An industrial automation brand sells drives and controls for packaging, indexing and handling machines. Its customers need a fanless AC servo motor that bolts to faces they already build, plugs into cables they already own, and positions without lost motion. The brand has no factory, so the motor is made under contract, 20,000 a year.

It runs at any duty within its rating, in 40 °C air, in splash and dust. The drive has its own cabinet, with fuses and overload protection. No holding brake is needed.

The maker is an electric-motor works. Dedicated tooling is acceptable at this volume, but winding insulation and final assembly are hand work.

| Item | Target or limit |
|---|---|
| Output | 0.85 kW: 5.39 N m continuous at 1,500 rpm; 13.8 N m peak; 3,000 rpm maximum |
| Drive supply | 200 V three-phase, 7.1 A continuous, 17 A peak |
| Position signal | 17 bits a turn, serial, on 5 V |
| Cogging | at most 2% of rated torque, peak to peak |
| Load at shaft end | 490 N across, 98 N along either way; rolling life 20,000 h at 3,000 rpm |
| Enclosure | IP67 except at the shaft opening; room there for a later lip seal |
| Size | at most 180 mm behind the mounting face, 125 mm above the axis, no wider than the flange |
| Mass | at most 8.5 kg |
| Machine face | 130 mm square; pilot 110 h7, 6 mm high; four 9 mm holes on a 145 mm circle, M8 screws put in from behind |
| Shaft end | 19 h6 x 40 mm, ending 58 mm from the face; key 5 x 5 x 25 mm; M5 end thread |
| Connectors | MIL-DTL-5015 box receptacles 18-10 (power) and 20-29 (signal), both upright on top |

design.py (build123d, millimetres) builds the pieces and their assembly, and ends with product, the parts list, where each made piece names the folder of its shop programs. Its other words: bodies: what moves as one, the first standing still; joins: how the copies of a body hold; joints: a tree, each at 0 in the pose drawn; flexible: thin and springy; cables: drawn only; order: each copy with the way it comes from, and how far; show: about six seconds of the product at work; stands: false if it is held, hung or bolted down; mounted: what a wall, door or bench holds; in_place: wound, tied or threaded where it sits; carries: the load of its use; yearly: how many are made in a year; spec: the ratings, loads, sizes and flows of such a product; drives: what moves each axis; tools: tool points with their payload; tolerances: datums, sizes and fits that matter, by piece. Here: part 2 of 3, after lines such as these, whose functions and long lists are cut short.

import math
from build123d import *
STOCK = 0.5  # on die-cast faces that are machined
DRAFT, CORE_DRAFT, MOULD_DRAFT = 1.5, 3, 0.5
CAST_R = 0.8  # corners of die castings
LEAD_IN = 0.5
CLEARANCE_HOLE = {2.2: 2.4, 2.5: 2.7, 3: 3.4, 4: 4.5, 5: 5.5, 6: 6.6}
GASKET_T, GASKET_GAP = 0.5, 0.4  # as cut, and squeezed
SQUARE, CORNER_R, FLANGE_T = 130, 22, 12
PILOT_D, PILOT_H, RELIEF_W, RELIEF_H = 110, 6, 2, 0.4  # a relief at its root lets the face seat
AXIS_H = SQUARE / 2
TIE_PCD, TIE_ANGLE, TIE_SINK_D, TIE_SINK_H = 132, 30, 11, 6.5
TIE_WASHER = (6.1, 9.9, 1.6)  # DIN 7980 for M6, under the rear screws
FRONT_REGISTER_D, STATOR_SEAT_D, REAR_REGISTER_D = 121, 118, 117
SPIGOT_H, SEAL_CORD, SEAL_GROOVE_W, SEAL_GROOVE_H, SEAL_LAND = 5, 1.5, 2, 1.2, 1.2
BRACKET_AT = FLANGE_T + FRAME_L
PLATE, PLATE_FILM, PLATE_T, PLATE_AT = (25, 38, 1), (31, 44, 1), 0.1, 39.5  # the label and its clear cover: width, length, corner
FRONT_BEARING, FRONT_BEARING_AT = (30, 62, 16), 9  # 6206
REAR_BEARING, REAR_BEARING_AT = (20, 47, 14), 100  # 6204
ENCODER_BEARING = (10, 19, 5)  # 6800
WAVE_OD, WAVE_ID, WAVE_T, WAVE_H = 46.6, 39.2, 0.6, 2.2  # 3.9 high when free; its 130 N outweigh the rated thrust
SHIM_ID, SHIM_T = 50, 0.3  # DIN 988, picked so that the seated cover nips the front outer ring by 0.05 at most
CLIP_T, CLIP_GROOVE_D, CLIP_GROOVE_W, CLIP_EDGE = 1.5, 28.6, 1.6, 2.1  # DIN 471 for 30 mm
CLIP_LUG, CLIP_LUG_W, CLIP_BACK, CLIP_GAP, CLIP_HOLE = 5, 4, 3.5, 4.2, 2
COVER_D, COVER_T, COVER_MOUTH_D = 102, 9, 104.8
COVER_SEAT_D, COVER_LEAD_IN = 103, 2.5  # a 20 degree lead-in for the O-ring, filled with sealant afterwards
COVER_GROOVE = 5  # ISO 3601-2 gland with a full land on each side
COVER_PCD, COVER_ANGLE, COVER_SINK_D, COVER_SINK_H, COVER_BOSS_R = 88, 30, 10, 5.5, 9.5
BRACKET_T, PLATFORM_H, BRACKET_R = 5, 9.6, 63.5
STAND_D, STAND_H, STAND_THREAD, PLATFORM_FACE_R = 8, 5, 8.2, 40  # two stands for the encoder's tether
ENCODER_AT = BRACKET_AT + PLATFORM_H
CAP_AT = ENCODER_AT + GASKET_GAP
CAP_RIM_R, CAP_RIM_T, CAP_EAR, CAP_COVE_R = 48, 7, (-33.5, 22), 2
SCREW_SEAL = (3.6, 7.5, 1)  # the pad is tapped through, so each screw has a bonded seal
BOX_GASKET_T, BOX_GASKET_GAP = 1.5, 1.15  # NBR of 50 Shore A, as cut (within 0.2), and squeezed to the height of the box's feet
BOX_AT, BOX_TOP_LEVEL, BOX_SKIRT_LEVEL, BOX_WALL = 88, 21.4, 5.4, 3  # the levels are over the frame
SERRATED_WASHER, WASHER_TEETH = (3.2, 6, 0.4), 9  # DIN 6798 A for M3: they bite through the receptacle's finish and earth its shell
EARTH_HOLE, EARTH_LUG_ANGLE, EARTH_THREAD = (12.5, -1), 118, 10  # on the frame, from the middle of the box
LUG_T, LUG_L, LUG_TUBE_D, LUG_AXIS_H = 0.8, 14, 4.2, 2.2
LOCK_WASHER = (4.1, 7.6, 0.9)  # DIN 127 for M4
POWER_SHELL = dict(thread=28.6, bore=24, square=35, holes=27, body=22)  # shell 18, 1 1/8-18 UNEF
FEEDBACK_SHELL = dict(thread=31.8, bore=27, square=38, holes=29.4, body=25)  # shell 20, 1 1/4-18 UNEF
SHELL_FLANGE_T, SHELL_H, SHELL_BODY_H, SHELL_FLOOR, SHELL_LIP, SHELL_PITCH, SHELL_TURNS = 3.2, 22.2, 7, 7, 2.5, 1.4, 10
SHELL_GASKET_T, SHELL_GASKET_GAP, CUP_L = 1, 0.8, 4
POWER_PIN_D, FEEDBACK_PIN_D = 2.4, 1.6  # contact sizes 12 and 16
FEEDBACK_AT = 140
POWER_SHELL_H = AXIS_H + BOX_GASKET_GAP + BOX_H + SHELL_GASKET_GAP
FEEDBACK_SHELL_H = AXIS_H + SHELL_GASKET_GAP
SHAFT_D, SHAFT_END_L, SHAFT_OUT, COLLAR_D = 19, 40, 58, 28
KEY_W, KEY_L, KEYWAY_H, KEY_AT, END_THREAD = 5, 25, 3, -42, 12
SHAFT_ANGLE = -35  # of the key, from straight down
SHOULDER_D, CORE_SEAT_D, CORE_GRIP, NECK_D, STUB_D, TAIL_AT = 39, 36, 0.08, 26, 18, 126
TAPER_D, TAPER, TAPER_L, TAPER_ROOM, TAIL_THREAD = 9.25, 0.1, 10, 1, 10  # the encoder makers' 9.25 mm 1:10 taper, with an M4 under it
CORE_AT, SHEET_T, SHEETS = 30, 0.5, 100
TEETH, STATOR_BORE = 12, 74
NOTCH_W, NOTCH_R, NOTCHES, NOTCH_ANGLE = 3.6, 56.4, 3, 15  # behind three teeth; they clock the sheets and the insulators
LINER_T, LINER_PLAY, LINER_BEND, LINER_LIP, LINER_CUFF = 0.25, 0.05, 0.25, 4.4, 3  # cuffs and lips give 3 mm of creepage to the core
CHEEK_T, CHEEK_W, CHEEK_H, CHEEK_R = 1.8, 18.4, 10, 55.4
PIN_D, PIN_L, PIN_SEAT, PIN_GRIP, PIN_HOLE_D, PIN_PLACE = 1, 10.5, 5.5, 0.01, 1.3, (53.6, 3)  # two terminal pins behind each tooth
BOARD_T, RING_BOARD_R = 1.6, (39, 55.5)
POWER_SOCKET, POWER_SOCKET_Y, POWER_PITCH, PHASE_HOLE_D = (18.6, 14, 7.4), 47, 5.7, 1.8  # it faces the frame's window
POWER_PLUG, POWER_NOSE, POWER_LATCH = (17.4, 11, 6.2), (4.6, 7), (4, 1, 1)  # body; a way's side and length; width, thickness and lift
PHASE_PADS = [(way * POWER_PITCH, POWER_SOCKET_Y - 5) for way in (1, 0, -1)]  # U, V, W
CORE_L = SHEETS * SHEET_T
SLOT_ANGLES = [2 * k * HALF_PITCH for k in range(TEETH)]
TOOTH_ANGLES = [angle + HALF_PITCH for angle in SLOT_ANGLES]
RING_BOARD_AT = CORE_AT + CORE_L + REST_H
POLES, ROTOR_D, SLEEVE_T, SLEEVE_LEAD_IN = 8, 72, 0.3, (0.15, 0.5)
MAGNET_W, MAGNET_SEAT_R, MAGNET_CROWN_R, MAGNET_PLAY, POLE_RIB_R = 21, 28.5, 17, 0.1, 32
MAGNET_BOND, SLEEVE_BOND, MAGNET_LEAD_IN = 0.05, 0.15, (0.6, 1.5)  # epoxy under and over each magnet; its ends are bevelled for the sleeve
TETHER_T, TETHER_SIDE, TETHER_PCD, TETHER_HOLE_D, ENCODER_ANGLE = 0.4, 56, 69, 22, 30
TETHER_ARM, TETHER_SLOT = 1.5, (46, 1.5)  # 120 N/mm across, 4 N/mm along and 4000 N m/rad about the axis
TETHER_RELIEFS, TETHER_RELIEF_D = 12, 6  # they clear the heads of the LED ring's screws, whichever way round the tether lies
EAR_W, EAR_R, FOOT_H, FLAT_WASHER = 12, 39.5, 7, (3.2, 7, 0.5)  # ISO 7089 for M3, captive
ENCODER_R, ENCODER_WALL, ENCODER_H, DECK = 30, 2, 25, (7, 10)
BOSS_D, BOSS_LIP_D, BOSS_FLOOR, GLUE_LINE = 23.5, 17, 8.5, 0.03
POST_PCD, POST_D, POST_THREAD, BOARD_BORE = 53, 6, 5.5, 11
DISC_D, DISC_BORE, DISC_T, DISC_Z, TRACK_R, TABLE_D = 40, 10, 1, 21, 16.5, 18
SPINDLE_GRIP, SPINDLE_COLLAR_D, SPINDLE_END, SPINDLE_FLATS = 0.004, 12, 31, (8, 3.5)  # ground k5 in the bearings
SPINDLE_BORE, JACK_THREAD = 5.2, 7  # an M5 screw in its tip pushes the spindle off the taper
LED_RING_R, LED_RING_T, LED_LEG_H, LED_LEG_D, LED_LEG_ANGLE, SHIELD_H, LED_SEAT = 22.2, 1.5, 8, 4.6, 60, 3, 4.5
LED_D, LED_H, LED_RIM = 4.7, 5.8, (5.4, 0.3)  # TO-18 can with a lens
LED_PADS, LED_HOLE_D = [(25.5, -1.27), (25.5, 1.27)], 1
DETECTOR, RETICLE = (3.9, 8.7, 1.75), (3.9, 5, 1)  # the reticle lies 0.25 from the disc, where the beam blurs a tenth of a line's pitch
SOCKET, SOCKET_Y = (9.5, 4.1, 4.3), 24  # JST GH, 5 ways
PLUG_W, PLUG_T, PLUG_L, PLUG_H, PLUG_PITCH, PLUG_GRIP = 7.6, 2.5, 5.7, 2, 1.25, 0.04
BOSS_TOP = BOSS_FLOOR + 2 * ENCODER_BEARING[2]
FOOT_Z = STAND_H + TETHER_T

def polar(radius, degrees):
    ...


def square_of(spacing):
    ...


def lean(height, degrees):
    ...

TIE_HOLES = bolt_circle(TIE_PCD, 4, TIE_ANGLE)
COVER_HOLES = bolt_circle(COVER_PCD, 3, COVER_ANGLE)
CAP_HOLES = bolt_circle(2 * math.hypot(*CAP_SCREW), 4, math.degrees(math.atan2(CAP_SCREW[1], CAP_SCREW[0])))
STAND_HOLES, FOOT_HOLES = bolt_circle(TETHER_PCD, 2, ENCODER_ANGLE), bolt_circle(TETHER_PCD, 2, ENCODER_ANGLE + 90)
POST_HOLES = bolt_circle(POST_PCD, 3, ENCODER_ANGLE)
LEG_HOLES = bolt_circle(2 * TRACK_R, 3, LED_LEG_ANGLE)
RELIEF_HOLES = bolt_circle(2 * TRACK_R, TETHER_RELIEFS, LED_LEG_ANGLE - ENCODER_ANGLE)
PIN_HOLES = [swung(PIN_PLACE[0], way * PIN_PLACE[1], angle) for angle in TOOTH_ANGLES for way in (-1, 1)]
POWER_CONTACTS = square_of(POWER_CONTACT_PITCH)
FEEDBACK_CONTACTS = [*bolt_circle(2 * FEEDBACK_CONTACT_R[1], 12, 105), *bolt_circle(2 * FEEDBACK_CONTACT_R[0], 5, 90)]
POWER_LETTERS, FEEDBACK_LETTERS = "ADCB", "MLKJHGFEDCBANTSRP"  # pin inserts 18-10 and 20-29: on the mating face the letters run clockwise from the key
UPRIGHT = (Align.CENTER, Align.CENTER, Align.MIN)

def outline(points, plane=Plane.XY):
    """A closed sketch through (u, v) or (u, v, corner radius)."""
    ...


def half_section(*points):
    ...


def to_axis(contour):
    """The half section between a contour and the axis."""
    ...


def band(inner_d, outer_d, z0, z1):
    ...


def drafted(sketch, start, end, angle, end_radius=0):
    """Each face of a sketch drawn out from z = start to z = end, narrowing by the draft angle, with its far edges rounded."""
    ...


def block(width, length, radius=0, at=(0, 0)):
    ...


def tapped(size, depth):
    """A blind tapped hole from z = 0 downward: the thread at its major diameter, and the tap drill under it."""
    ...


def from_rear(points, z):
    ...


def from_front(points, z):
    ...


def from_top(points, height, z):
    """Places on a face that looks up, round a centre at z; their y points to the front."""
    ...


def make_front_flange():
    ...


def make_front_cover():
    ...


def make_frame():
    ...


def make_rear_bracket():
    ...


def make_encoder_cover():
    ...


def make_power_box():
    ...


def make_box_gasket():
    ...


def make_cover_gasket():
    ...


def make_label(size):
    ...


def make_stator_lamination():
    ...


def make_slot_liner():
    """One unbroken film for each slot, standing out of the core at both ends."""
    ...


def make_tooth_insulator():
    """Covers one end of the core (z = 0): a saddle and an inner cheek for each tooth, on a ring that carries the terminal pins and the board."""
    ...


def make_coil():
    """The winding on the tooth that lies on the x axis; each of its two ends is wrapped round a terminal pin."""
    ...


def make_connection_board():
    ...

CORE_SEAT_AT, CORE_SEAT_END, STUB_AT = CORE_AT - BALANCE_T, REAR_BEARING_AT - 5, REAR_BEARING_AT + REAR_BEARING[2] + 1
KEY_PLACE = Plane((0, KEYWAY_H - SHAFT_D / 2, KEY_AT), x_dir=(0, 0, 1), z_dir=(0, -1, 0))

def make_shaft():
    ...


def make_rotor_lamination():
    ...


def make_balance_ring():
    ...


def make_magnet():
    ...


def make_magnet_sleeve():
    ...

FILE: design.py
# ---------------------------------------------------------------- encoder

ENCODER_SEAT_R = (ENCODER_BEARING[1] + GLUE_LINE) / 2
HOUSING_BORE = [(ENCODER_SEAT_R + 0.3, BOSS_TOP), (ENCODER_SEAT_R, BOSS_TOP - LEAD_IN), (ENCODER_SEAT_R, BOSS_FLOOR),
                (BOSS_LIP_D / 2, BOSS_FLOOR), (BOSS_LIP_D / 2, DECK[0] - 1)]


def encoder_housing_casting():
    rim, inner, seat = ENCODER_H - STOCK, ENCODER_R - ENCODER_WALL, ENCODER_BEARING[1] / 2
    with BuildPart() as casting:
        revolve(half_section((ENCODER_R + lean(rim - DECK[0], DRAFT), DECK[0]), (ENCODER_R, rim), (inner, rim), (inner - lean(rim - DECK[1], CORE_DRAFT), DECK[1], CAST_R),
                             (BOSS_D / 2 + lean(BOSS_TOP - DECK[1], CORE_DRAFT), DECK[1], CAST_R), (BOSS_D / 2, BOSS_TOP), (seat - 0.3, BOSS_TOP),
                             (seat - 0.8, BOSS_FLOOR + STOCK), (BOSS_LIP_D / 2 - STOCK, BOSS_FLOOR + STOCK), (BOSS_LIP_D / 2 - 0.7, DECK[0])), Axis.Z)
        with PolarLocations(0, 2, ENCODER_ANGLE + 90):
            add(drafted(block(EAR_R - inner + 2, EAR_W, 1.5, ((EAR_R + inner) / 2 - 1, 0)), DECK[0], DECK[1], DRAFT))
        with Locations(*from_rear(FOOT_HOLES, DECK[0])):
            Cone(STAND_D / 2, STAND_D / 2 - 0.3, FOOT_Z + FOOT_H - DECK[0], align=UPRIGHT)
        with Locations(*from_front(FOOT_HOLES, DECK[0])):
            Cone(STAND_D / 2 + 0.2, STAND_D / 2, DECK[0] - FOOT_Z, align=UPRIGHT)
        post = ENCODER_H + STOCK - DECK[1]
        with Locations(*from_rear(POST_HOLES, DECK[1])):
            Cone(POST_D / 2 + lean(post, DRAFT), POST_D / 2, post, align=UPRIGHT)
    return casting.part


def make_encoder_housing():
    with BuildPart() as housing:
        add(encoder_housing_casting())
        split(bisect_by=Plane.XY.offset(ENCODER_H), keep=Keep.BOTTOM)
        revolve(to_axis(HOUSING_BORE), Axis.Z, mode=Mode.SUBTRACT)
        with Locations(*from_rear(FOOT_HOLES, FOOT_Z + FOOT_H)):
            add(tapped(3, FOOT_H + 1), mode=Mode.SUBTRACT)
        with Locations(*LEG_HOLES):
            Hole(CLEARANCE_HOLE[2.2] / 2)
        with Locations(*from_rear(POST_HOLES, ENCODER_H)):
            add(tapped(2.5, POST_THREAD), mode=Mode.SUBTRACT)
    return housing.part


def make_encoder_tether():
    """A stiff plate with a leaf along each side. Two opposite leaves hold the bracket and the other two the encoder, which can shift but not turn."""
    with BuildPart() as tether:
        with BuildSketch() as flat:
            Rectangle(TETHER_SIDE, TETHER_SIDE)
            for angle in (0, 90):
                Rectangle(TETHER_PCD + STAND_D, STAND_D, rotation=angle)
            fillet(flat.vertices(), 1.5)
            with PolarLocations((TETHER_SIDE - TETHER_SLOT[1]) / 2 - TETHER_ARM, 4):
                SlotOverall(*TETHER_SLOT, rotation=90, mode=Mode.SUBTRACT)
            with PolarLocations(TETHER_PCD / 2, 4):
                Circle(CLEARANCE_HOLE[3] / 2, mode=Mode.SUBTRACT)
            Circle(TETHER_HOLE_D / 2, mode=Mode.SUBTRACT)
            with Locations(*RELIEF_HOLES):
                Circle(TETHER_RELIEF_D / 2, mode=Mode.SUBTRACT)
        extrude(amount=TETHER_T)
    return tether.part


SPINDLE_Z = TAIL_AT - TAPER_L - ENCODER_AT  # its tip, inside the shaft
SPINDLE_R, DISC_SPIGOT_R = (ENCODER_BEARING[0] + SPINDLE_GRIP) / 2, DISC_BORE / 2 - GLUE_LINE
SPINDLE_SHOULDER, SPINDLE_TABLE, SPINDLE_L = BOSS_TOP - SPINDLE_Z, DISC_Z - SPINDLE_Z, SPINDLE_END - SPINDLE_Z
TIP_R, TIP_L = (TAPER_D - TAPER * TAPER_L) / 2, TAPER_L + 1.5
SPINDLE_STEM = [(TIP_R - 0.3, 0), *[(TIP_R + TAPER * z / 2, z) for z in (LEAD_IN, TIP_L)], (SPINDLE_R, TIP_L + 1), (SPINDLE_R, SPINDLE_SHOULDER),
                (SPINDLE_COLLAR_D / 2, SPINDLE_SHOULDER), (SPINDLE_COLLAR_D / 2, SPINDLE_SHOULDER + 0.5), (TABLE_D / 2, SPINDLE_SHOULDER + 0.5)]
SPINDLE_HEAD = [(DISC_SPIGOT_R - 0.3, SPINDLE_L), (DISC_SPIGOT_R, SPINDLE_L - 0.3), (DISC_SPIGOT_R, SPINDLE_TABLE), (TABLE_D / 2, SPINDLE_TABLE)]


def make_encoder_spindle():
    across, length = SPINDLE_FLATS
    with BuildPart() as spindle:
        revolve(to_axis(SPINDLE_STEM + SPINDLE_HEAD[::-1]), Axis.Z)
        with Locations(*from_front([(0, 0)], 0)):
            add(tapped(5, JACK_THREAD), mode=Mode.SUBTRACT)
        with Locations((0, 0, SPINDLE_L)):
            Hole(SPINDLE_BORE / 2, depth=SPINDLE_L - JACK_THREAD)
            with GridLocations(0, across + DISC_BORE, 1, 2):
                Box(DISC_BORE, DISC_BORE, 2 * length, mode=Mode.SUBTRACT)
    return spindle.part


def make_led_ring():
    """Holds the LED under the disc's track and shields the disc's rim from dust."""
    top = LED_LEG_H + LED_RING_T
    with BuildPart() as ring:
        revolve(half_section((BOSS_D / 2 + 0.2, LED_LEG_H), (LED_RING_R, LED_LEG_H), (LED_RING_R - 0.1, top + SHIELD_H), (LED_RING_R - 1.3, top + SHIELD_H),
                             (LED_RING_R - 1.4, top, 0.5), (BOSS_D / 2 + 0.25, top)), Axis.Z)
        with Locations(*LEG_HOLES):
            Cone(LED_LEG_D / 2, LED_LEG_D / 2 + lean(LED_LEG_H, 1), LED_LEG_H, align=UPRIGHT)
            Cone(0.9, 0.8, LED_LEG_H - 0.5, align=UPRIGHT, mode=Mode.SUBTRACT)  # for a 2.2 tapping screw
        with Locations((TRACK_R, 0, LED_SEAT)):
            Cone(LED_D / 2 + 1.2, LED_D / 2 + 1.3, LED_LEG_H - LED_SEAT, align=UPRIGHT)
            Cone(LED_D / 2 + 0.07, LED_D / 2 + 0.02, top - LED_SEAT, align=UPRIGHT, mode=Mode.SUBTRACT)
    return ring.part


def make_encoder_board():
    with BuildPart() as board:
        with BuildSketch():
            Circle(ENCODER_R)
            Circle(BOARD_BORE / 2, mode=Mode.SUBTRACT)
            with Locations(*POST_HOLES):
                Circle(CLEARANCE_HOLE[2.5] / 2, mode=Mode.SUBTRACT)
            with Locations(*LED_PADS):
                Circle(LED_HOLE_D / 2, mode=Mode.SUBTRACT)
        extrude(amount=BOARD_T)
    return board.part


# ---------------------------------------------------------------- bought parts


def make_code_disc():
    with BuildPart() as disc:
        revolve(band(DISC_BORE, DISC_D, 0, DISC_T), Axis.Z)
        chamfer(disc.edges().filter_by(GeomType.CIRCLE), 0.2)
    return disc.part


def make_led():
    """The top of its rim is z = 0."""
    rim_d, rim_t = LED_RIM
    with BuildPart() as led:
        revolve(to_axis([(rim_d / 2, -rim_t), (rim_d / 2, 0), (LED_D / 2, 0), (LED_D / 2, LED_H - 1.3), (LED_D / 2 - 0.3, LED_H - 1.3), (LED_D / 2 - 0.3, LED_H, 1.2)]), Axis.Z)
        with Locations(*from_front([(0, y) for _, y in LED_PADS], 0)):
            Box(0.45, 0.45, 2.8, align=UPRIGHT)
    return led.part


def make_photodetector():
    """Clear SO-14 package, standing on the board at z = 0."""
    with BuildPart() as detector:
        Box(*DETECTOR, align=UPRIGHT)
        with GridLocations(0, 1.27, 1, 7):
            Box(6, 0.4, 0.2, align=UPRIGHT)
    return detector.part


def make_reticle():
    with BuildPart() as reticle:
        Box(*RETICLE, align=UPRIGHT)
    return reticle.part


def power_ways(side):
    """The power plug's three noses; two corners of the first are cut off, so that it fits one way only."""
    with BuildSketch() as ways:
        with GridLocations(POWER_PITCH, 0, len(PHASE_PADS), 1):
            Rectangle(side, side)
        chamfer(ways.vertices().group_by(Axis.X)[0], 1.2)
    return ways.sketch


def make_power_socket():
    """Its mouth is z = 0, and its +y side lies on the board."""
    (width, depth, height), (latch_w, _, lift) = POWER_SOCKET, POWER_LATCH
    with BuildPart() as socket:
        extrude(block(width, height), amount=-depth)
        extrude(power_ways(POWER_NOSE[0]), amount=-POWER_NOSE[1] - LEAD_IN, mode=Mode.SUBTRACT)
        extrude(outline([(-height / 2, -1), (-height / 2 - lift, -3), (-height / 2, -3)], Plane.YZ), amount=latch_w / 2, both=True)  # catch
        with Locations(*[Location((x, height / 2, y - POWER_SOCKET_Y - depth / 2), (-90, 0, 0)) for x, y in PHASE_PADS]):
            Box(1.1, 1.1, BOARD_T + 1, align=UPRIGHT)
    return socket.part


def make_power_plug():
    (width, length, height), (latch_w, latch_t, lift) = POWER_PLUG, POWER_LATCH
    face = -POWER_SOCKET[2] / 2 - 0.1
    with BuildPart() as plug:
        extrude(block(width, height, 0.8), amount=length)
        extrude(power_ways(POWER_NOSE[0] + PLUG_GRIP), amount=-POWER_NOSE[1])
        chamfer(plug.edges().group_by(Axis.Z)[0], LEAD_IN)
        under, over, root = face - lift, face - lift - latch_t, length - 2
        latch = [(-height / 2, root), (under, root), (under, -3.1), (face - 0.3, -3.1), (under, -4.6), (over, -4.6), (over, length), (-height / 2, length)]
        extrude(outline(latch, Plane.YZ), amount=latch_w / 2, both=True)
    return plug.part


def make_encoder_socket():
    width, depth, height = SOCKET
    with BuildPart() as socket:
        extrude(block(width, depth), amount=height)
        with Locations((0, 0.5, PLUG_H)):
            Box(PLUG_W, depth - 1, PLUG_T, mode=Mode.SUBTRACT)
        with Locations((0, 0.5, 3.4)):  # keyway
            Box(3.1, depth - 1, 0.7, mode=Mode.SUBTRACT)
    return socket.part


def make_encoder_plug():
    with BuildPart() as plug:
        Box(PLUG_W + PLUG_GRIP, PLUG_L, PLUG_T + PLUG_GRIP, align=(Align.CENTER, Align.MIN, Align.CENTER))
        with Locations((0, 0, 1.35)):  # key
            Box(3, PLUG_L, 0.7, align=(Align.CENTER, Align.MIN, Align.CENTER))
    return plug.part


def receptacle_shell(thread, bore, square, holes, body):
    """MS3102A box receptacle with its insert; the flange's underside is z = 0."""
    crest, root, first = thread / 2, thread / 2 - 0.6, SHELL_H - SHELL_LIP - SHELL_TURNS * SHELL_PITCH
    turns = [(r, first + (k + part) * SHELL_PITCH) for k in range(SHELL_TURNS) for r, part in ((root, 0), (crest, 0.4), (crest, 0.6))]
    with BuildPart() as shell:  # the coupling thread as plain turns
        extrude(block(square, square, 4), amount=SHELL_FLANGE_T)
        with Locations(*square_of(holes)):
            Hole(1.6)
        revolve(to_axis([(body / 2, -SHELL_BODY_H), (body / 2, 0), (root, 0), *turns, (root, SHELL_H - SHELL_LIP), (root, SHELL_H, 0.5),
                         (bore / 2, SHELL_H), (bore / 2, SHELL_FLOOR)]), Axis.Z)
        with Locations((0, bore / 2 - 0.3, SHELL_FLOOR)):  # polarising key
            Box(1.6, 1.6, SHELL_H - SHELL_FLOOR - 2, align=(Align.CENTER, Align.CENTER, Align.MIN))
    return shell.part


def with_contact_holes(shell, contacts, d):
    with BuildPart() as receptacle:
        add(receptacle_shell(**shell))
        with Locations(*contacts):
            Hole(d / 2)
    return receptacle.part


def make_power_receptacle():
    return with_contact_holes(POWER_SHELL, POWER_CONTACTS, POWER_PIN_D)


def make_feedback_receptacle():
    return with_contact_holes(FEEDBACK_SHELL, FEEDBACK_CONTACTS, FEEDBACK_PIN_D)


def make_contact(d):
    """A pin with its solder cup."""
    with BuildPart() as pin:
        revolve(to_axis([(d / 2 + 0.3, -SHELL_BODY_H - CUP_L), (d / 2 + 0.3, -SHELL_BODY_H), (d / 2, -SHELL_BODY_H), (d / 2, SHELL_H - 3, 0.4 * d)]), Axis.Z)
    return pin.part


def make_receptacle_gasket(shell):
    with BuildPart() as gasket:
        extrude(block(shell["square"], shell["square"], 4), amount=SHELL_GASKET_T)
        Hole(shell["body"] / 2 + 0.5)
        with Locations(*square_of(shell["holes"])):
            Hole(CLEARANCE_HOLE[3] / 2)
    return gasket.part


def make_cover_sealant():
    with BuildPart() as bead:
        revolve(half_section((COVER_D / 2, 0), (COVER_MOUTH_D / 2, 0), (COVER_SEAT_D / 2, COVER_LEAD_IN), (COVER_D / 2, COVER_LEAD_IN)), Axis.Z)
    return bead.part


def make_earth_lug():
    with BuildPart() as lug:
        with BuildSketch():
            Circle(4)
            Rectangle(LUG_L / 2 + 1, LUG_TUBE_D - 1, align=(Align.MIN, Align.CENTER))
        extrude(amount=LUG_T)
        Hole(2.15)
        with Locations(Location((LUG_L, 0, LUG_AXIS_H), (0, 90, 0))):
            Cylinder(LUG_TUBE_D / 2, LUG_L / 2, align=(Align.CENTER, Align.CENTER, Align.MAX))
            Hole(1.1, depth=LUG_L / 2 - 1.5)
    return lug.part


def make_lock_washer(bore, outside, thickness):
    with BuildPart() as washer:
        revolve(band(bore, outside, 0, thickness), Axis.Z)
        with Locations(Location((outside / 2, 0, thickness / 2), (30, 0, 0))):
            Box(outside / 2, 0.3, 4 * thickness, mode=Mode.SUBTRACT)
    return washer.part


def make_serrated_washer():
    bore, outside, thickness = SERRATED_WASHER
    with BuildPart() as washer:  # pressed flat
        revolve(band(bore, outside, 0, thickness), Axis.Z)
        with PolarLocations(outside / 2, WASHER_TEETH, 10):
            Box(1.4, 0.4, 4 * thickness, mode=Mode.SUBTRACT)
    return washer.part


def make_tether_washer():
    bore, outside, thickness = FLAT_WASHER
    with BuildPart() as washer:
        revolve(band(bore, outside, 0, thickness), Axis.Z)
    return washer.part


def make_terminal_pin():
    with BuildPart() as pin:  # without the swaged star that bites into its hole
        Cylinder(PIN_D / 2, PIN_L, align=UPRIGHT)
        chamfer(pin.edges().filter_by(GeomType.CIRCLE), 0.3)
    return pin.part


def make_screw_seal():
    bore, outside, thickness = SCREW_SEAL
    with BuildPart() as seal:  # steel ring and squeezed rubber lip as one
        revolve(band(bore, outside, 0, thickness), Axis.Z)
    return seal.part


def make_bearing_shim():
    with BuildPart() as shim:
        revolve(band(SHIM_ID, FRONT_BEARING[1] - 0.2, 0, SHIM_T), Axis.Z)
    return shim.part


BALL_PLAY = 0.03


def ball_track(bore, outside):
    """Radius of the track, radius of a ball, and thickness of a ring."""
    section = (outside - bore) / 2
    return (outside + bore) / 4, 0.3 * section, 0.3 * section


def make_inner_ring(bore, outside, width):
    track, ball, wall = ball_track(bore, outside)
    with BuildPart() as ring:
        revolve(band(bore, bore + 2 * wall, 0, width), Axis.Z)
        chamfer(ring.edges().filter_by(GeomType.CIRCLE).group_by(SortBy.RADIUS)[0], 0.3)
        with Locations((0, 0, width / 2)):
            Torus(track, ball + BALL_PLAY, mode=Mode.SUBTRACT)
    return ring.part

def make_outer_ring(bore, outside, width):
    """The outer ring with the balls and both seals."""
    track, ball, wall = ball_track(bore, outside)
    with BuildPart() as ring:
        revolve(band(outside - 2 * wall, outside, 0, width), Axis.Z)
        chamfer(ring.edges().filter_by(GeomType.CIRCLE).group_by(SortBy.RADIUS)[-1], 0.3)
        for z in (0.3, width - 0.8):
            revolve(band(bore + 2 * (wall + BALL_PLAY), outside - 2 * wall, z, z + 0.5), Axis.Z)
        with Locations((0, 0, width / 2)):
            Torus(track, ball)  # balls and cage as one ring
    return ring.part


def make_o_ring(bore, cord):
    with BuildPart() as ring:
        Torus((bore + cord) / 2, cord / 2)
    return ring.part


def make_wave_washer():
    rise = (WAVE_H - WAVE_T) / 2
    rims = [Edge.make_spline([(*polar(d / 2, a), rise + rise * math.cos(math.radians(3 * a))) for a in range(0, 360, 10)], periodic=True) for d in (WAVE_ID, WAVE_OD)]
    with BuildPart() as washer:
        extrude(Face.make_surface_from_curves(*rims), amount=WAVE_T, dir=(0, 0, 1))
    return washer.part


def make_circlip():
    inner, across = CLIP_GROOVE_D / 2, (CLIP_GAP + CLIP_LUG_W) / 2
    down = math.sqrt((inner + CLIP_LUG - CLIP_HOLE) ** 2 - across**2)
    with BuildPart() as clip:
        with BuildSketch() as flat:
            with Locations((0, 0.2 * CLIP_BACK)):
                Circle(inner + 0.8 * CLIP_BACK)
            with Locations((-across, -0.6 * inner), (across, -0.6 * inner)):
                Rectangle(CLIP_LUG_W, inner + CLIP_LUG, align=(Align.CENTER, Align.MAX))
            Circle(inner + CLIP_LUG, mode=Mode.INTERSECT)
            Circle(inner, mode=Mode.SUBTRACT)
            Rectangle(CLIP_GAP, inner + 2 * CLIP_LUG, align=(Align.CENTER, Align.MAX), mode=Mode.SUBTRACT)
            fillet(flat.vertices(), 0.5)
            with Locations((-across, -down), (across, -down)):
                Circle(CLIP_HOLE / 2, mode=Mode.SUBTRACT)
        extrude(amount=CLIP_T)
    return clip.part


def make_key():
    with BuildPart() as key:
        with BuildSketch():
            SlotOverall(KEY_L, KEY_W)
        extrude(amount=KEY_W)
        ends = key.edges().group_by(Axis.Z)
        chamfer(ends[0] + ends[-1], 0.3)
    return key.part


def make_cap_screw(size, length):
    """ISO 4762."""
    head, key = {3: (5.5, 2.5), 4: (7, 3), 5: (8.5, 4), 6: (10, 5)}[size]
    with BuildPart() as screw:
        revolve(to_axis([(0.4 * size, -length), (size / 2, 0.1 * size - length), (size / 2, 0), (head / 2, 0), (head / 2, size, 0.1 * size)]), Axis.Z)
        with BuildSketch(Plane.XY.offset(size)):
            RegularPolygon(key / 2, 6, major_radius=False)
        extrude(amount=-0.55 * size, mode=Mode.SUBTRACT)
    return screw.part


def make_pan_screw(size, length):
    """ISO 7045, and the tapping screw with the same head."""
    head, height = {2.2: (4.2, 1.8), 2.5: (5, 2.1), 3: (5.6, 2.4), 4: (8, 3.1)}[size]
    with BuildPart() as screw:
        revolve(to_axis([(0.38 * size, -length), (size / 2, 0.12 * size - length), (size / 2, 0), (head / 2, 0), (head / 2, height, 0.55 * height)]), Axis.Z)
        with BuildSketch(Plane.XY.offset(height)):
            Rectangle(0.5 * head, 0.12 * head)
            Rectangle(0.12 * head, 0.5 * head)
        extrude(amount=-0.6 * height, mode=Mode.SUBTRACT)
    return screw.part


# ---------------------------------------------------------------- assembly

MOTOR = Plane((0, 0, AXIS_H), x_dir=(-1, 0, 0), z_dir=(0, 1, 0)).location


def at(station, angle=0, radius=0):
    return MOTOR * Rot(0, 0, angle) * Pos(radius, 0, station)


def on_top(height, station):
    return MOTOR * from_top([(0, 0)], height, station)[0]


ENCODER_BOARD_TOP = ENCODER_AT + ENCODER_H + BOARD_T
LED_AT = ENCODER_AT + DECK[1] + LED_SEAT
POWER_MOUTH_Y, POWER_PLUG_AT = POWER_SOCKET_Y + POWER_SOCKET[1] / 2, RING_BOARD_AT + BOARD_T + POWER_SOCKET[2] / 2
PLUG_Y, PLUG_AT = SOCKET_Y - SOCKET[1] / 2 + 1, ENCODER_BOARD_TOP + PLUG_H

if __name__ == "__main__":
    stator_lamination, rotor_lamination, insulator, coil = make_stator_lamination(), make_rotor_lamination(), make_tooth_insulator(), make_coil()
    liner, terminal_pin, magnet, balance_ring = make_slot_liner(), make_terminal_pin(), make_magnet(), make_balance_ring()
    screw_seal, serrated_washer, tether_washer, frame_washer = make_screw_seal(), make_serrated_washer(), make_tether_washer(), make_lock_washer(*TIE_WASHER)
    encoder_inner, encoder_outer = make_inner_ring(*ENCODER_BEARING), make_outer_ring(*ENCODER_BEARING)
    power_contact, feedback_contact = make_contact(POWER_PIN_D), make_contact(FEEDBACK_PIN_D)
    frame_screw, cover_screw, cap_screw, encoder_screw = make_cap_screw(6, 20), make_cap_screw(5, 12), make_cap_screw(4, 14), make_cap_screw(3, 8)
    box_screw, feedback_screw, board_screw, ring_screw = make_pan_screw(3, 30), make_pan_screw(3, 10), make_pan_screw(2.5, 6), make_pan_screw(2.2, 9.5)
    power, feedback, earth = on_top(POWER_SHELL_H, BOX_AT), on_top(FEEDBACK_SHELL_H, FEEDBACK_AT), on_top(AXIS_H, BOX_AT) * Pos(*EARTH_HOLE)
    squeeze, box_squeeze, shell_squeeze = (GASKET_T - GASKET_GAP) / 2, (BOX_GASKET_T - BOX_GASKET_GAP) / 2, (SHELL_GASKET_T + SHELL_GASKET_GAP) / 2
    assembly = Compound(children=[
        at(FLANGE_T) * make_frame(),  # Frame-1
        at(0) * make_front_flange(),  # Front flange-1
        at(-PILOT_H) * make_front_cover(),  # Front cover-1
        at(BRACKET_AT) * make_rear_bracket(),  # Rear bracket-1
        at(CAP_AT) * make_encoder_cover(),  # Encoder cover-1
        at(ENCODER_AT - squeeze) * make_cover_gasket(),  # Cover gasket-1
        on_top(AXIS_H + BOX_GASKET_GAP, BOX_AT) * make_power_box(),  # Power box-1
        on_top(AXIS_H - box_squeeze, BOX_AT) * make_box_gasket(),  # Box gasket-1
        on_top(AXIS_H, PLATE_AT) * make_label(PLATE),  # Nameplate-1
        on_top(AXIS_H + PLATE_T, PLATE_AT) * make_label(PLATE_FILM),  # Nameplate film-1
        at(-PILOT_H) * make_cover_sealant(),  # Cover sealant-1
        at(COVER_GROOVE + SEAL_GROOVE_W / 2 - PILOT_H) * make_o_ring(COVER_SEAT_D - 2 * SEAL_CORD, SEAL_CORD),  # Cover O-ring-1
        at(FLANGE_T + SEAL_LAND + SEAL_GROOVE_W / 2) * make_o_ring(FRONT_REGISTER_D - 2 * SEAL_CORD, SEAL_CORD),  # Flange O-ring-1
        at(BRACKET_AT - SEAL_LAND - SEAL_GROOVE_W / 2) * make_o_ring(REAR_REGISTER_D - 2 * SEAL_CORD, SEAL_CORD),  # Bracket O-ring-1
        *[at(CORE_AT + k * SHEET_T) * stator_lamination for k in range(SHEETS)],  # Stator lamination
        *[at(z, NOTCH_ANGLE) * Rot(flip, 0, 0) * Rot(0, 0, -NOTCH_ANGLE) * insulator for z, flip in ((CORE_AT, 180), (CORE_AT + CORE_L, 0))],  # Tooth insulator
        *[at(CORE_AT - LINER_CUFF, a) * liner for a in SLOT_ANGLES],  # Slot liner
        *[MOTOR * place * terminal_pin for place in from_rear(PIN_HOLES, CORE_AT + CORE_L + CHEEK_H - PIN_SEAT)],  # Terminal pin
        *[at(CORE_AT + CORE_L / 2, a) * coil for a in TOOTH_ANGLES],  # Coil
        at(RING_BOARD_AT) * make_connection_board(),  # Connection board-1
        on_top(POWER_MOUTH_Y, POWER_PLUG_AT) * make_power_socket(),  # Power socket-1
        on_top(POWER_MOUTH_Y, POWER_PLUG_AT) * make_power_plug(),  # Power plug-1
        at(0, SHAFT_ANGLE) * make_shaft(),  # Shaft-1
        at(0, SHAFT_ANGLE) * KEY_PLACE.location * make_key(),  # Key-1
        *[at(CORE_AT + k * SHEET_T) * rotor_lamination for k in range(SHEETS)],  # Rotor lamination
        *[at(z) * balance_ring for z in (CORE_SEAT_AT, CORE_AT + CORE_L)],  # Balance ring
        *[at(CORE_AT + MAGNET_PLAY, k * 360 / POLES, MAGNET_SEAT_R + MAGNET_BOND) * magnet for k in range(POLES)],  # Magnet
        at(CORE_AT) * make_magnet_sleeve(),  # Magnet sleeve-1
        at(FRONT_BEARING_AT) * make_inner_ring(*FRONT_BEARING),  # Front bearing inner ring-1
        at(FRONT_BEARING_AT) * make_outer_ring(*FRONT_BEARING),  # Front bearing outer ring-1
        at(FRONT_BEARING_AT - SHIM_T) * make_bearing_shim(),  # Bearing shim-1
        at(FRONT_BEARING_AT - CLIP_T) * make_circlip(),  # Circlip-1
        at(REAR_BEARING_AT) * make_inner_ring(*REAR_BEARING),  # Rear bearing inner ring-1
        at(REAR_BEARING_AT) * make_outer_ring(*REAR_BEARING),  # Rear bearing outer ring-1
        at(REAR_BEARING_AT + REAR_BEARING[2]) * make_wave_washer(),  # Wave washer-1
        at(ENCODER_AT + STAND_H, ENCODER_ANGLE) * make_encoder_tether(),  # Encoder tether-1
        at(ENCODER_AT) * make_encoder_housing(),  # Encoder housing-1
        *[at(ENCODER_AT + BOSS_FLOOR + k * ENCODER_BEARING[2]) * encoder_inner for k in range(2)],  # Encoder bearing inner ring
        *[at(ENCODER_AT + BOSS_FLOOR + k * ENCODER_BEARING[2]) * encoder_outer for k in range(2)],  # Encoder bearing outer ring
        at(ENCODER_AT + SPINDLE_Z) * make_encoder_spindle(),  # Encoder spindle-1
        at(ENCODER_AT + SPINDLE_END) * make_cap_screw(4, 45),  # Taper screw-1
        at(ENCODER_AT + DISC_Z) * make_code_disc(),  # Code disc-1
        at(ENCODER_AT + DECK[1]) * make_led_ring(),  # LED ring-1
        at(LED_AT, 0, TRACK_R) * make_led(),  # LED-1
        at(ENCODER_AT + ENCODER_H) * make_encoder_board(),  # Encoder board-1
        at(ENCODER_AT + ENCODER_H, 0, TRACK_R) * Rot(180, 0, 0) * make_photodetector(),  # Photodetector-1
        at(ENCODER_AT + ENCODER_H - DETECTOR[2] - RETICLE[2], 0, TRACK_R) * make_reticle(),  # Reticle-1
        at(ENCODER_BOARD_TOP) * Pos(0, SOCKET_Y) * make_encoder_socket(),  # Encoder socket-1
        at(PLUG_AT) * Pos(0, PLUG_Y) * make_encoder_plug(),  # Encoder plug-1
        power * make_power_receptacle(),  # Power receptacle-1
        *[power * Pos(x, y) * power_contact for x, y in POWER_CONTACTS],  # Power contact
        power * Pos(0, 0, -shell_squeeze) * make_receptacle_gasket(POWER_SHELL),  # Power gasket-1
        feedback * make_feedback_receptacle(),  # Feedback receptacle-1
        *[feedback * Pos(x, y) * feedback_contact for x, y in FEEDBACK_CONTACTS],  # Feedback contact
        feedback * Pos(0, 0, -shell_squeeze) * make_receptacle_gasket(FEEDBACK_SHELL),  # Feedback gasket-1
        earth * Rot(0, 0, EARTH_LUG_ANGLE) * make_earth_lug(),  # Earth lug-1
        earth * Pos(0, 0, LUG_T) * make_lock_washer(*LOCK_WASHER),  # Earth washer-1
        earth * Pos(0, 0, LUG_T + LOCK_WASHER[2]) * make_pan_screw(4, 8),  # Earth screw-1
        *[MOTOR * place * frame_washer for place in from_rear(TIE_HOLES, BRACKET_AT + BRACKET_T)],  # Frame washer
        *[MOTOR * place * frame_screw for place in from_front(TIE_HOLES, TIE_SINK_H) + from_rear(TIE_HOLES, BRACKET_AT + BRACKET_T + TIE_WASHER[2])],  # Frame screw
        *[MOTOR * place * cover_screw for place in from_front(COVER_HOLES, COVER_SINK_H - PILOT_H)],  # Front cover screw
        *[MOTOR * place * cap_screw for place in from_rear(CAP_HOLES, CAP_AT + CAP_RIM_T)],  # Encoder cover screw
        *[MOTOR * place * tether_washer for place in from_rear(STAND_HOLES, ENCODER_AT + FOOT_Z) + from_front(FOOT_HOLES, ENCODER_AT + STAND_H)],  # Tether washer
        *[MOTOR * place * Pos(0, 0, FLAT_WASHER[2]) * encoder_screw for place in from_rear(STAND_HOLES, ENCODER_AT + FOOT_Z) + from_front(FOOT_HOLES, ENCODER_AT + STAND_H)],  # Encoder screw
        *[MOTOR * place * board_screw for place in from_rear(POST_HOLES, ENCODER_BOARD_TOP)],  # Board screw
        *[MOTOR * place * ring_screw for place in from_front(LEG_HOLES, ENCODER_AT + DECK[0])],  # LED ring screw
        *[power * place * serrated_washer for place in from_rear(square_of(POWER_SHELL["holes"]), SHELL_FLANGE_T)],  # Serrated washer
        *[power * place * box_screw for place in from_rear(square_of(POWER_SHELL["holes"]), SHELL_FLANGE_T + SERRATED_WASHER[2])],  # Power box screw
        *[feedback * place * screw_seal for place in from_rear(square_of(FEEDBACK_SHELL["holes"]), SHELL_FLANGE_T)],  # Screw seal
        *[feedback * place * feedback_screw for place in from_rear(square_of(FEEDBACK_SHELL["holes"]), SHELL_FLANGE_T + SCREW_SEAL[2])],  # Feedback screw
    ])


# ---------------------------------------------------------------- wiring

FRONT, REAR, UP, DOWN = [0, -1, 0], [0, 1, 0], [0, 0, 1], [0, 0, -1]
LEAD_D, SIGNAL_D = 2, 0.9  # 1.25 mm2 and 0.14 mm2, fluoropolymer insulated
LOOP_R, LOOP_Y, LOOP_AT = 6, 41, 131
# Each power lead lies in one turn round the inside of the box: its contact, and places (across, toward the front, over the frame)
POWER_RUNS = {"red": ("A", (0, -8, 10), (-13, 0, 9), (-9, 9, 2), (2, 9, 4)),
              "white": ("B", (-14, -2, 14), (-9, 10, 15), (1, 14, 11), (7, 4, 8)),
              "blue": ("C", (5, -13, 13), (14, 0, 17), (7, 11, 15), (-2, 7, 9)),
              "green": ("D", (-6, 15, 7), (-8, -1, 14), (-5, -17, 8), (8, -10, 2))}


def wire(d, colour, *points):
    """A wire through (place, heading) pairs, given in the motor's own axes."""
    return {"d": d, "finish": f"{colour} plastic", "through": [["stator", [-x, z, AXIS_H + y], [-u, w, v]] for (x, y, z), (u, v, w) in points]}


def power_lead(colour, contact, *places):
    """From a way of the power plug, or from the earth lug, to a solder cup. Its slack stays in the box, which the plug shuts off from the rotor."""
    if contact == "D":
        heading = Vector(polar(1, EARTH_LUG_ANGLE))
        start = Vector(*EARTH_HOLE, LUG_AXIS_H) + heading * LUG_L
    else:
        heading, start = Vector(0, 0, 1), Vector(PHASE_PADS["ABC".index(contact)][0], BOX_AT - POWER_PLUG_AT, POWER_MOUTH_Y + POWER_PLUG[1] - AXIS_H)
    points = [start, *map(Vector, places), Vector(*POWER_CONTACTS[POWER_LETTERS.index(contact)], POWER_SHELL_H - SHELL_BODY_H - CUP_L - AXIS_H)]
    chords = [(b - a).normalized() for a, b in zip(points, points[1:])]
    headings = [heading, *[(a + b).normalized() for a, b in zip(chords, chords[1:])]]
    headings.append(chords[-1] * 2 * chords[-1].dot(headings[-1]) - headings[-1])
    return wire(LEAD_D, colour, *[((p.X, AXIS_H + p.Z, BOX_AT - p.Y), (h.X, h.Z, -h.Y)) for p, h in zip(points, headings)])


def feedback_lead(colour, way, contact):
    """From a way of the plug to a solder cup, by a loop that lets the encoder cover be drawn off. The loops lie one behind another, and change sides."""
    x, (cup_x, cup_y) = PLUG_PITCH * way, FEEDBACK_CONTACTS[FEEDBACK_LETTERS.index(contact)]
    low, high, cup_z = LOOP_Y - LOOP_R, LOOP_Y + LOOP_R, FEEDBACK_AT - cup_y
    return wire(SIGNAL_D, colour, ((x, PLUG_Y + PLUG_L, PLUG_AT), (0, 1, 0)), ((x, low, PLUG_AT - LOOP_R), (0, 0, -1)), ((x, low, LOOP_AT + x), (0, 0, -1)),
                ((0, LOOP_Y, LOOP_AT + x - LOOP_R), (-x / LOOP_R, 1, 0)), ((-x, high, LOOP_AT + x), (0, 0, 1)),
                ((cup_x, FEEDBACK_SHELL_H - SHELL_BODY_H - CUP_L, cup_z), (0, 1, 0)))


def led_lead(colour, pad):
    x, y = pad
    return wire(SIGNAL_D, colour, ((TRACK_R + 0.25, y, LED_AT - 2), (1, 0, 0)), ((x - 4, y, LED_AT - 2), (1, 0, 0)), ((x, y, LED_AT + 2), (0, 0, 1)), ((x, y, ENCODER_AT + ENCODER_H), (0, 0, 1)))


def copies(name, count, first=1):
    return [f"{name}-{k}" for k in range(first, first + count)]


def put(names, way, travel):
    return {"put": [names] if isinstance(names, str) else names, "from": way, "travel": travel}


def stack(name):
    return [{"put": [f"{name}-1"]}, *[put(sheet, REAR, 5) for sheet in copies(name, SHEETS - 1, 2)]]


def bearing(name, number=1):
    return [f"{name} bearing inner ring-{number}", f"{name} bearing outer ring-{number}"]


BLACK = "#1b1c1e paint"
POWER_RECEPTACLE = "box receptacle MS3102A18-10P, 4 contacts, 500 V 23 A"
FEEDBACK_RECEPTACLE = "box receptacle MS3102A20-29P, 17 contacts, 13 A"
BEARING_6206 = "deep-groove ball bearing 6206-2RS, 30 x 62 x 16"
BEARING_6204 = "deep-groove ball bearing 6204-2RS, 20 x 47 x 14"
BEARING_6800 = "deep-groove ball bearing 6800-2Z, 10 x 19 x 5, of a matched preloaded pair"
READ_HEAD = "photodiode array with amplifiers in a clear SO-14 package, with a bonded glass reticle for the 1024-line disc, 3.3 V"
BEARING_STEEL = {"material": "bearing steel 100Cr6", "finish": "bright steel"}

product = {
    "name": "AC servo motor, 130 mm flange, 0.85 kW",
    "yearly": 20000,
    "pieces": {
        "Frame": {"folder": "frame", "material": "aluminium 6063-T6", "finish": BLACK},
        "Front flange": {"folder": "front_flange", "material": "aluminium A380", "finish": "aluminium"},  # face and pilot are bare, rim and back are painted black
        "Front cover": {"folder": "front_cover", "material": "aluminium A380", "finish": "cast aluminium"},
        "Rear bracket": {"folder": "rear_bracket", "material": "aluminium A380", "finish": BLACK},
        "Encoder cover": {"folder": "encoder_cover", "material": "aluminium A380", "finish": BLACK},
        "Power box": {"folder": "power_box", "material": "aluminium A380", "finish": BLACK},
        "Cover gasket": {"folder": "cover_gasket", "material": "rubber NBR", "finish": "black rubber"},
        "Box gasket": {"folder": "box_gasket", "material": "rubber NBR", "finish": "black rubber"},
        "Nameplate": {"folder": "nameplate", "material": "PET", "finish": "white plastic"},
        "Nameplate film": {"folder": "nameplate_film", "material": "PET", "finish": "clear"},  # its border is rubbed down on the frame
        "Stator lamination": {"folder": "stator_lamination", "material": "electrical steel M400-50A", "finish": "steel"},
        "Tooth insulator": {"folder": "tooth_insulator", "material": "PBT-GF30 V0", "finish": "#e6dfc8 plastic"},
        "Slot liner": {"folder": "slot_liner", "material": "PET", "finish": "white plastic"},
        "Connection board": {"folder": "connection_board", "material": "FR4", "finish": "green plastic"},
        "Shaft": {"folder": "shaft", "material": "steel C45", "finish": "bright steel"},
        "Rotor lamination": {"folder": "rotor_lamination", "material": "electrical steel M400-50A", "finish": "steel"},
        "Balance ring": {"folder": "balance_ring", "material": "brass C260", "finish": "brass"},
        "Magnet sleeve": {"folder": "magnet_sleeve", "material": "stainless steel 304", "finish": "stainless steel"},
        "Encoder housing": {"folder": "encoder_housing", "material": "aluminium A380", "finish": "cast aluminium"},
        "Encoder spindle": {"folder": "encoder_spindle", "material": "stainless steel 303", "finish": "stainless steel"},
        "Encoder tether": {"folder": "encoder_tether", "material": "stainless spring steel 301", "finish": "stainless steel", "flexible": True},
        "LED ring": {"folder": "led_ring", "material": "PBT-GF30", "finish": "black plastic"},
        "Encoder board": {"folder": "encoder_board", "material": "FR4", "finish": "green plastic"},
        # Only the wire is bought: the maker winds and impregnates the coils
        "Coil": {"bought": "enamelled copper wire 0.53 mm, grade 2, class F, 140 turns wound on the tooth and varnished", "material": "copper", "finish": "copper", "grams": 43},
        "Terminal pin": {"bought": "bobbin terminal pin 1 x 10.5, star-swaged, tinned bronze", "material": "phosphor bronze", "finish": "tin", "grams": 0.07},
        "Magnet": {"bought": "NdFeB N38SH magnet segment 21 x 7 x 49.8, crown R17, nickel plated", "material": "NdFeB", "finish": "nickel", "grams": 46},
        "Front bearing inner ring": {"bought": BEARING_6206, **BEARING_STEEL, "grams": 65},
        "Front bearing outer ring": {"bought": BEARING_6206, **BEARING_STEEL, "grams": 135},
        "Rear bearing inner ring": {"bought": BEARING_6204, **BEARING_STEEL, "grams": 35},
        "Rear bearing outer ring": {"bought": BEARING_6204, **BEARING_STEEL, "grams": 75},
        "Encoder bearing inner ring": {"bought": BEARING_6800, **BEARING_STEEL, "grams": 1.8},
        "Encoder bearing outer ring": {"bought": BEARING_6800, **BEARING_STEEL, "grams": 3.6},
        "Circlip": {"bought": "shaft circlip DIN 471 30 x 1.5, groove 28.6 x 1.6", "material": "spring steel", "finish": "blackened spring steel", "grams": 3.2},
        "Wave washer": {"bought": "wave spring washer for bearing 6204, 46.6 x 39.2 x 0.6, 130 N", "material": "spring steel", "finish": "bright steel", "grams": 2.3, "flexible": True},
        "Bearing shim": {"bought": "shim ring DIN 988 50 x 62 x 0.3", "material": "steel DC01", "finish": "bright steel", "grams": 2.4},
        "Key": {"bought": "parallel key DIN6885 A 5 x 5 x 25, steel C45", "material": "steel C45", "finish": "bright steel", "grams": 4.7},
        "Cover O-ring": {"bought": "ORING 100x1.5", "material": "rubber NBR", "finish": "black rubber"},
        "Flange O-ring": {"bought": "ORING 118x1.5", "material": "rubber NBR", "finish": "black rubber"},
        "Bracket O-ring": {"bought": "ORING 114x1.5", "material": "rubber NBR", "finish": "black rubber"},
        "Cover sealant": {"bought": "silicone sealant, black, neutral cure", "material": "silicone", "finish": "black rubber", "grams": 0.9},
        "Power socket": {"bought": "right-angle board socket, keyed, 3 ways, 5.7 pitch, 600 V 23 A", "material": "PA6", "finish": "black plastic", "grams": 2.5},
        "Power plug": {"bought": "keyed crimp plug with latch, 3 ways, 5.7 pitch, 600 V 23 A", "material": "PA6", "finish": "black plastic", "grams": 3},
        "Code disc": {"bought": "glass code disc 40 x 10 x 1, 1024 lines, index and three commutation tracks", "material": "glass", "finish": "clear", "grams": 2.9},
        "LED": {"bought": "infrared point-source LED with collimating lens, TO-18, 850 nm, 4 mm beam within 2 degrees, 50 mA", "material": "glass", "finish": "nickel", "grams": 0.3},
        "Photodetector": {"bought": READ_HEAD, "material": "epoxy", "finish": "clear", "grams": 0.15},
        "Reticle": {"bought": READ_HEAD, "material": "glass", "finish": "clear", "grams": 0.05},
        "Encoder socket": {"bought": "board socket JST SM05B-GHS-TB, 5 ways, 1 A", "material": "PA6", "finish": "white plastic", "grams": 0.2},
        "Encoder plug": {"bought": "keyed plug JST GHR-05V-S, 5 ways, 1 A", "material": "PA6", "finish": "white plastic", "grams": 0.2},
        "Power receptacle": {"bought": POWER_RECEPTACLE, "material": "aluminium", "finish": BLACK, "grams": 26},
        "Power contact": {"bought": POWER_RECEPTACLE, "material": "brass", "finish": "silver", "grams": 1.2},
        "Power gasket": {"bought": "receptacle gasket MS52000, shell 18", "material": "rubber CR", "finish": "black rubber", "grams": 1},
        "Feedback receptacle": {"bought": FEEDBACK_RECEPTACLE, "material": "aluminium", "finish": BLACK, "grams": 30},
        "Feedback contact": {"bought": FEEDBACK_RECEPTACLE, "material": "brass", "finish": "silver", "grams": 0.6},
        "Feedback gasket": {"bought": "receptacle gasket MS52000, shell 20", "material": "rubber CR", "finish": "black rubber", "grams": 1.2},
        "Screw seal": {"bought": "bonded seal washer M3, 3.6 x 7.5 x 1, nitrile", "material": "zinc steel", "finish": "blackened steel", "grams": 0.2},
        "Earth lug": {"bought": "ring cable lug 1.5 mm2, M4", "material": "copper, tinned", "finish": "tin", "grams": 1},
        "Earth washer": {"bought": "spring lock washer M4, DIN 127 B, 4.1 x 7.6 x 0.9", "material": "zinc steel", "finish": "zinc steel", "grams": 0.2},
        "Earth screw": {"bought": "ISO7045 M4x8"},
        "Serrated washer": {"bought": "serrated lock washer M3, DIN 6798 A, 3.2 x 6 x 0.4, captive on its screw", "material": "spring steel", "finish": "blackened steel", "grams": 0.05},
        "Frame washer": {"bought": "spring lock washer M6, DIN 7980, 6.1 x 9.9 x 1.6", "material": "spring steel", "finish": "blackened steel", "grams": 0.6},
        "Tether washer": {"bought": "ISO7089 M3"},
        "Taper screw": {"bought": "ISO4762 M4x45"},
        "Frame screw": {"bought": "ISO4762 M6x20", "finish": "blackened steel"},
        "Front cover screw": {"bought": "ISO4762 M5x12", "finish": "blackened steel"},
        "Encoder cover screw": {"bought": "ISO4762 M4x14", "finish": "blackened steel"},
        "Encoder screw": {"bought": "ISO4762 M3x8"},
        "Board screw": {"bought": "ISO7045 M2.5x6"},
        "LED ring screw": {"bought": "TAPPING 2.2x9.5"},
        "Power box screw": {"bought": "ISO7045 M3x30", "finish": "blackened steel"},
        "Feedback screw": {"bought": "ISO7045 M3x10", "finish": "blackened steel"},
    },
    "bodies": {
        "stator": ["Frame-1"],
        "rotor": ["Shaft-1", "Key-1", *copies("Rotor lamination", SHEETS), *copies("Balance ring", 2), *copies("Magnet", POLES), "Magnet sleeve-1",
                  "Front bearing inner ring-1", "Rear bearing inner ring-1", "Circlip-1", "Encoder spindle-1", "Taper screw-1",
                  *copies("Encoder bearing inner ring", 2), "Code disc-1"],
    },
    "joins": [
        # Both cores are baked together by the sheets' bonding varnish
        *[[f"{name}-{k}", f"{name}-{k + 1}", "glue"] for name in ("Stator lamination", "Rotor lamination") for k in range(1, SHEETS)],
        *[[sheet, "Frame-1", "press"] for sheet in copies("Stator lamination", SHEETS)],  # a shrink fit: a fixture lowers the core by its notches into the heated frame
        *[[piece, "Shaft-1", "press"] for piece in copies("Rotor lamination", SHEETS) + copies("Balance ring", 2)],
        # Vacuum impregnation bonds coils, liners and insulators.
        ["Tooth insulator-1", "Stator lamination-1", "glue"],
        ["Tooth insulator-2", f"Stator lamination-{SHEETS}", "glue"],
        *[[name, f"Stator lamination-{SHEETS // 2}", "glue"] for name in copies("Slot liner", TEETH)],
        *[[name, insulator, "glue"] for name in copies("Coil", TEETH) for insulator in copies("Tooth insulator", 2)],
        # The pins hold the board on the insulator's rests
        *[[pin, piece, how] for k, pin in enumerate(copies("Terminal pin", len(PIN_HOLES)))
          for piece, how in (("Tooth insulator-2", "press"), (f"Coil-{k // 2 + 1}", "solder"), ("Connection board-1", "solder"))],
        ["Power socket-1", "Connection board-1", "solder"],
        ["Power plug-1", "Power socket-1", "snap"],
        *[[name, piece, "glue"] for name in copies("Magnet", POLES) for piece in (f"Rotor lamination-{SHEETS // 2}", "Magnet sleeve-1")],
        ["Balance ring-1", "Rotor lamination-1", "glue"],
        ["Balance ring-2", f"Rotor lamination-{SHEETS}", "glue"],
        ["Key-1", "Shaft-1", "press"],
        ["Circlip-1", "Shaft-1", "snap"],
        ["Front bearing inner ring-1", "Shaft-1", "press"],
        ["Rear bearing inner ring-1", "Shaft-1", "press"],
        *[[ring, "Encoder spindle-1", "press"] for ring in copies("Encoder bearing inner ring", 2)],
        *[[ring, "Encoder housing-1", "glue"] for ring in copies("Encoder bearing outer ring", 2)],
        ["Code disc-1", "Encoder spindle-1", "glue"],
        ["LED-1", "LED ring-1", "glue"],
        ["Encoder socket-1", "Encoder board-1", "solder"],
        ["Encoder plug-1", "Encoder socket-1", "press"],  # held by its own latch
        ["Photodetector-1", "Encoder board-1", "solder"],
        *[["Cover sealant-1", piece, "glue"] for piece in ("Front cover-1", "Front flange-1")],
        ["Nameplate-1", "Frame-1", "glue"],
        ["Nameplate film-1", "Nameplate-1", "glue"],
        # Every machine screw but the earth screw also takes medium threadlocker; it can be undone, so it is no join here
    ],
    "joints": [{"name": "shaft", "type": "hinge", "on": "stator", "moves": "rotor", "at": [0, FRONT_BEARING_AT + FRONT_BEARING[2] / 2, AXIS_H], "axis": FRONT}],
    "drives": [{"joint": "shaft", "by": ["Coil-1", "Magnet-1"], "rated": 5.39, "peak": 13.8, "speed": 18000, "brake": False}],
    "tools": [{"on": "Shaft-1", "at": [0, -SHAFT_OUT, AXIS_H], "payload_kg": 50}],
    # Supply rails; both come from the servo drive, which has a cabinet of its own and also holds the fuses, the overload model and the stop circuit:
    #   200 V three-phase, 7.1 A rated, 17 A peak: power contacts A, B, C (23 A) -> red, white and blue leads -> plug and socket (23 A) -> connection board -> terminal pins -> 12 coils -> star point
    #   protective earth: power contact D -> green lead -> lug and screw on the frame -> power box (four bare feet), receptacle shell (serrated washers), flange and bracket (bare joint faces)
    #   5 V, 0.1 A: feedback contacts H (red) and G (black) -> plug -> encoder board, whose regulator makes 3.3 V
    # Encoder: serial data on feedback contacts C (blue) and D (white), screen on J (green); a TVS array at the board's socket guards the pair; its LED hangs on a red and a black wire from the board.
    "cables": [
        *[power_lead(colour, *run) for colour, run in POWER_RUNS.items()],
        *[feedback_lead(colour, way, contact) for way, (contact, colour) in enumerate(zip("CDGHJ", ("blue", "white", "black", "red", "green")), -2)],
        *[led_lead(colour, pad) for colour, pad in zip(("black", "red"), LED_PADS)],
    ],
    "order": [
        {"put": ["Frame-1"]},
        {"group": "pinned insulator", "steps": [{"put": ["Tooth insulator-2"]}, put(copies("Terminal pin", len(PIN_HOLES)), REAR, 10)]},

        {"group": "ring board", "steps": [{"put": ["Connection board-1"]}, put("Power socket-1", REAR, 10)]},
        {"group": "wound stator", "steps": [
            *stack("Stator lamination"),
            put("Tooth insulator-1", FRONT, 10),
            put("@pinned insulator", REAR, 10),
            put(copies("Slot liner", TEETH), REAR, 70),
            {"put": copies("Coil", TEETH), "in_place": "wound"},
            put("@ring board", REAR, 10)]},
        put("@wound stator", FRONT, 110),
        {"group": "rear end", "steps": [
            {"put": ["Rear bracket-1"]},
            put("Bracket O-ring-1", FRONT, 20),
            put("Wave washer-1", FRONT, 30)]},
        put("@rear end", REAR, 30),
        put(copies("Frame washer", 4), REAR, 30),
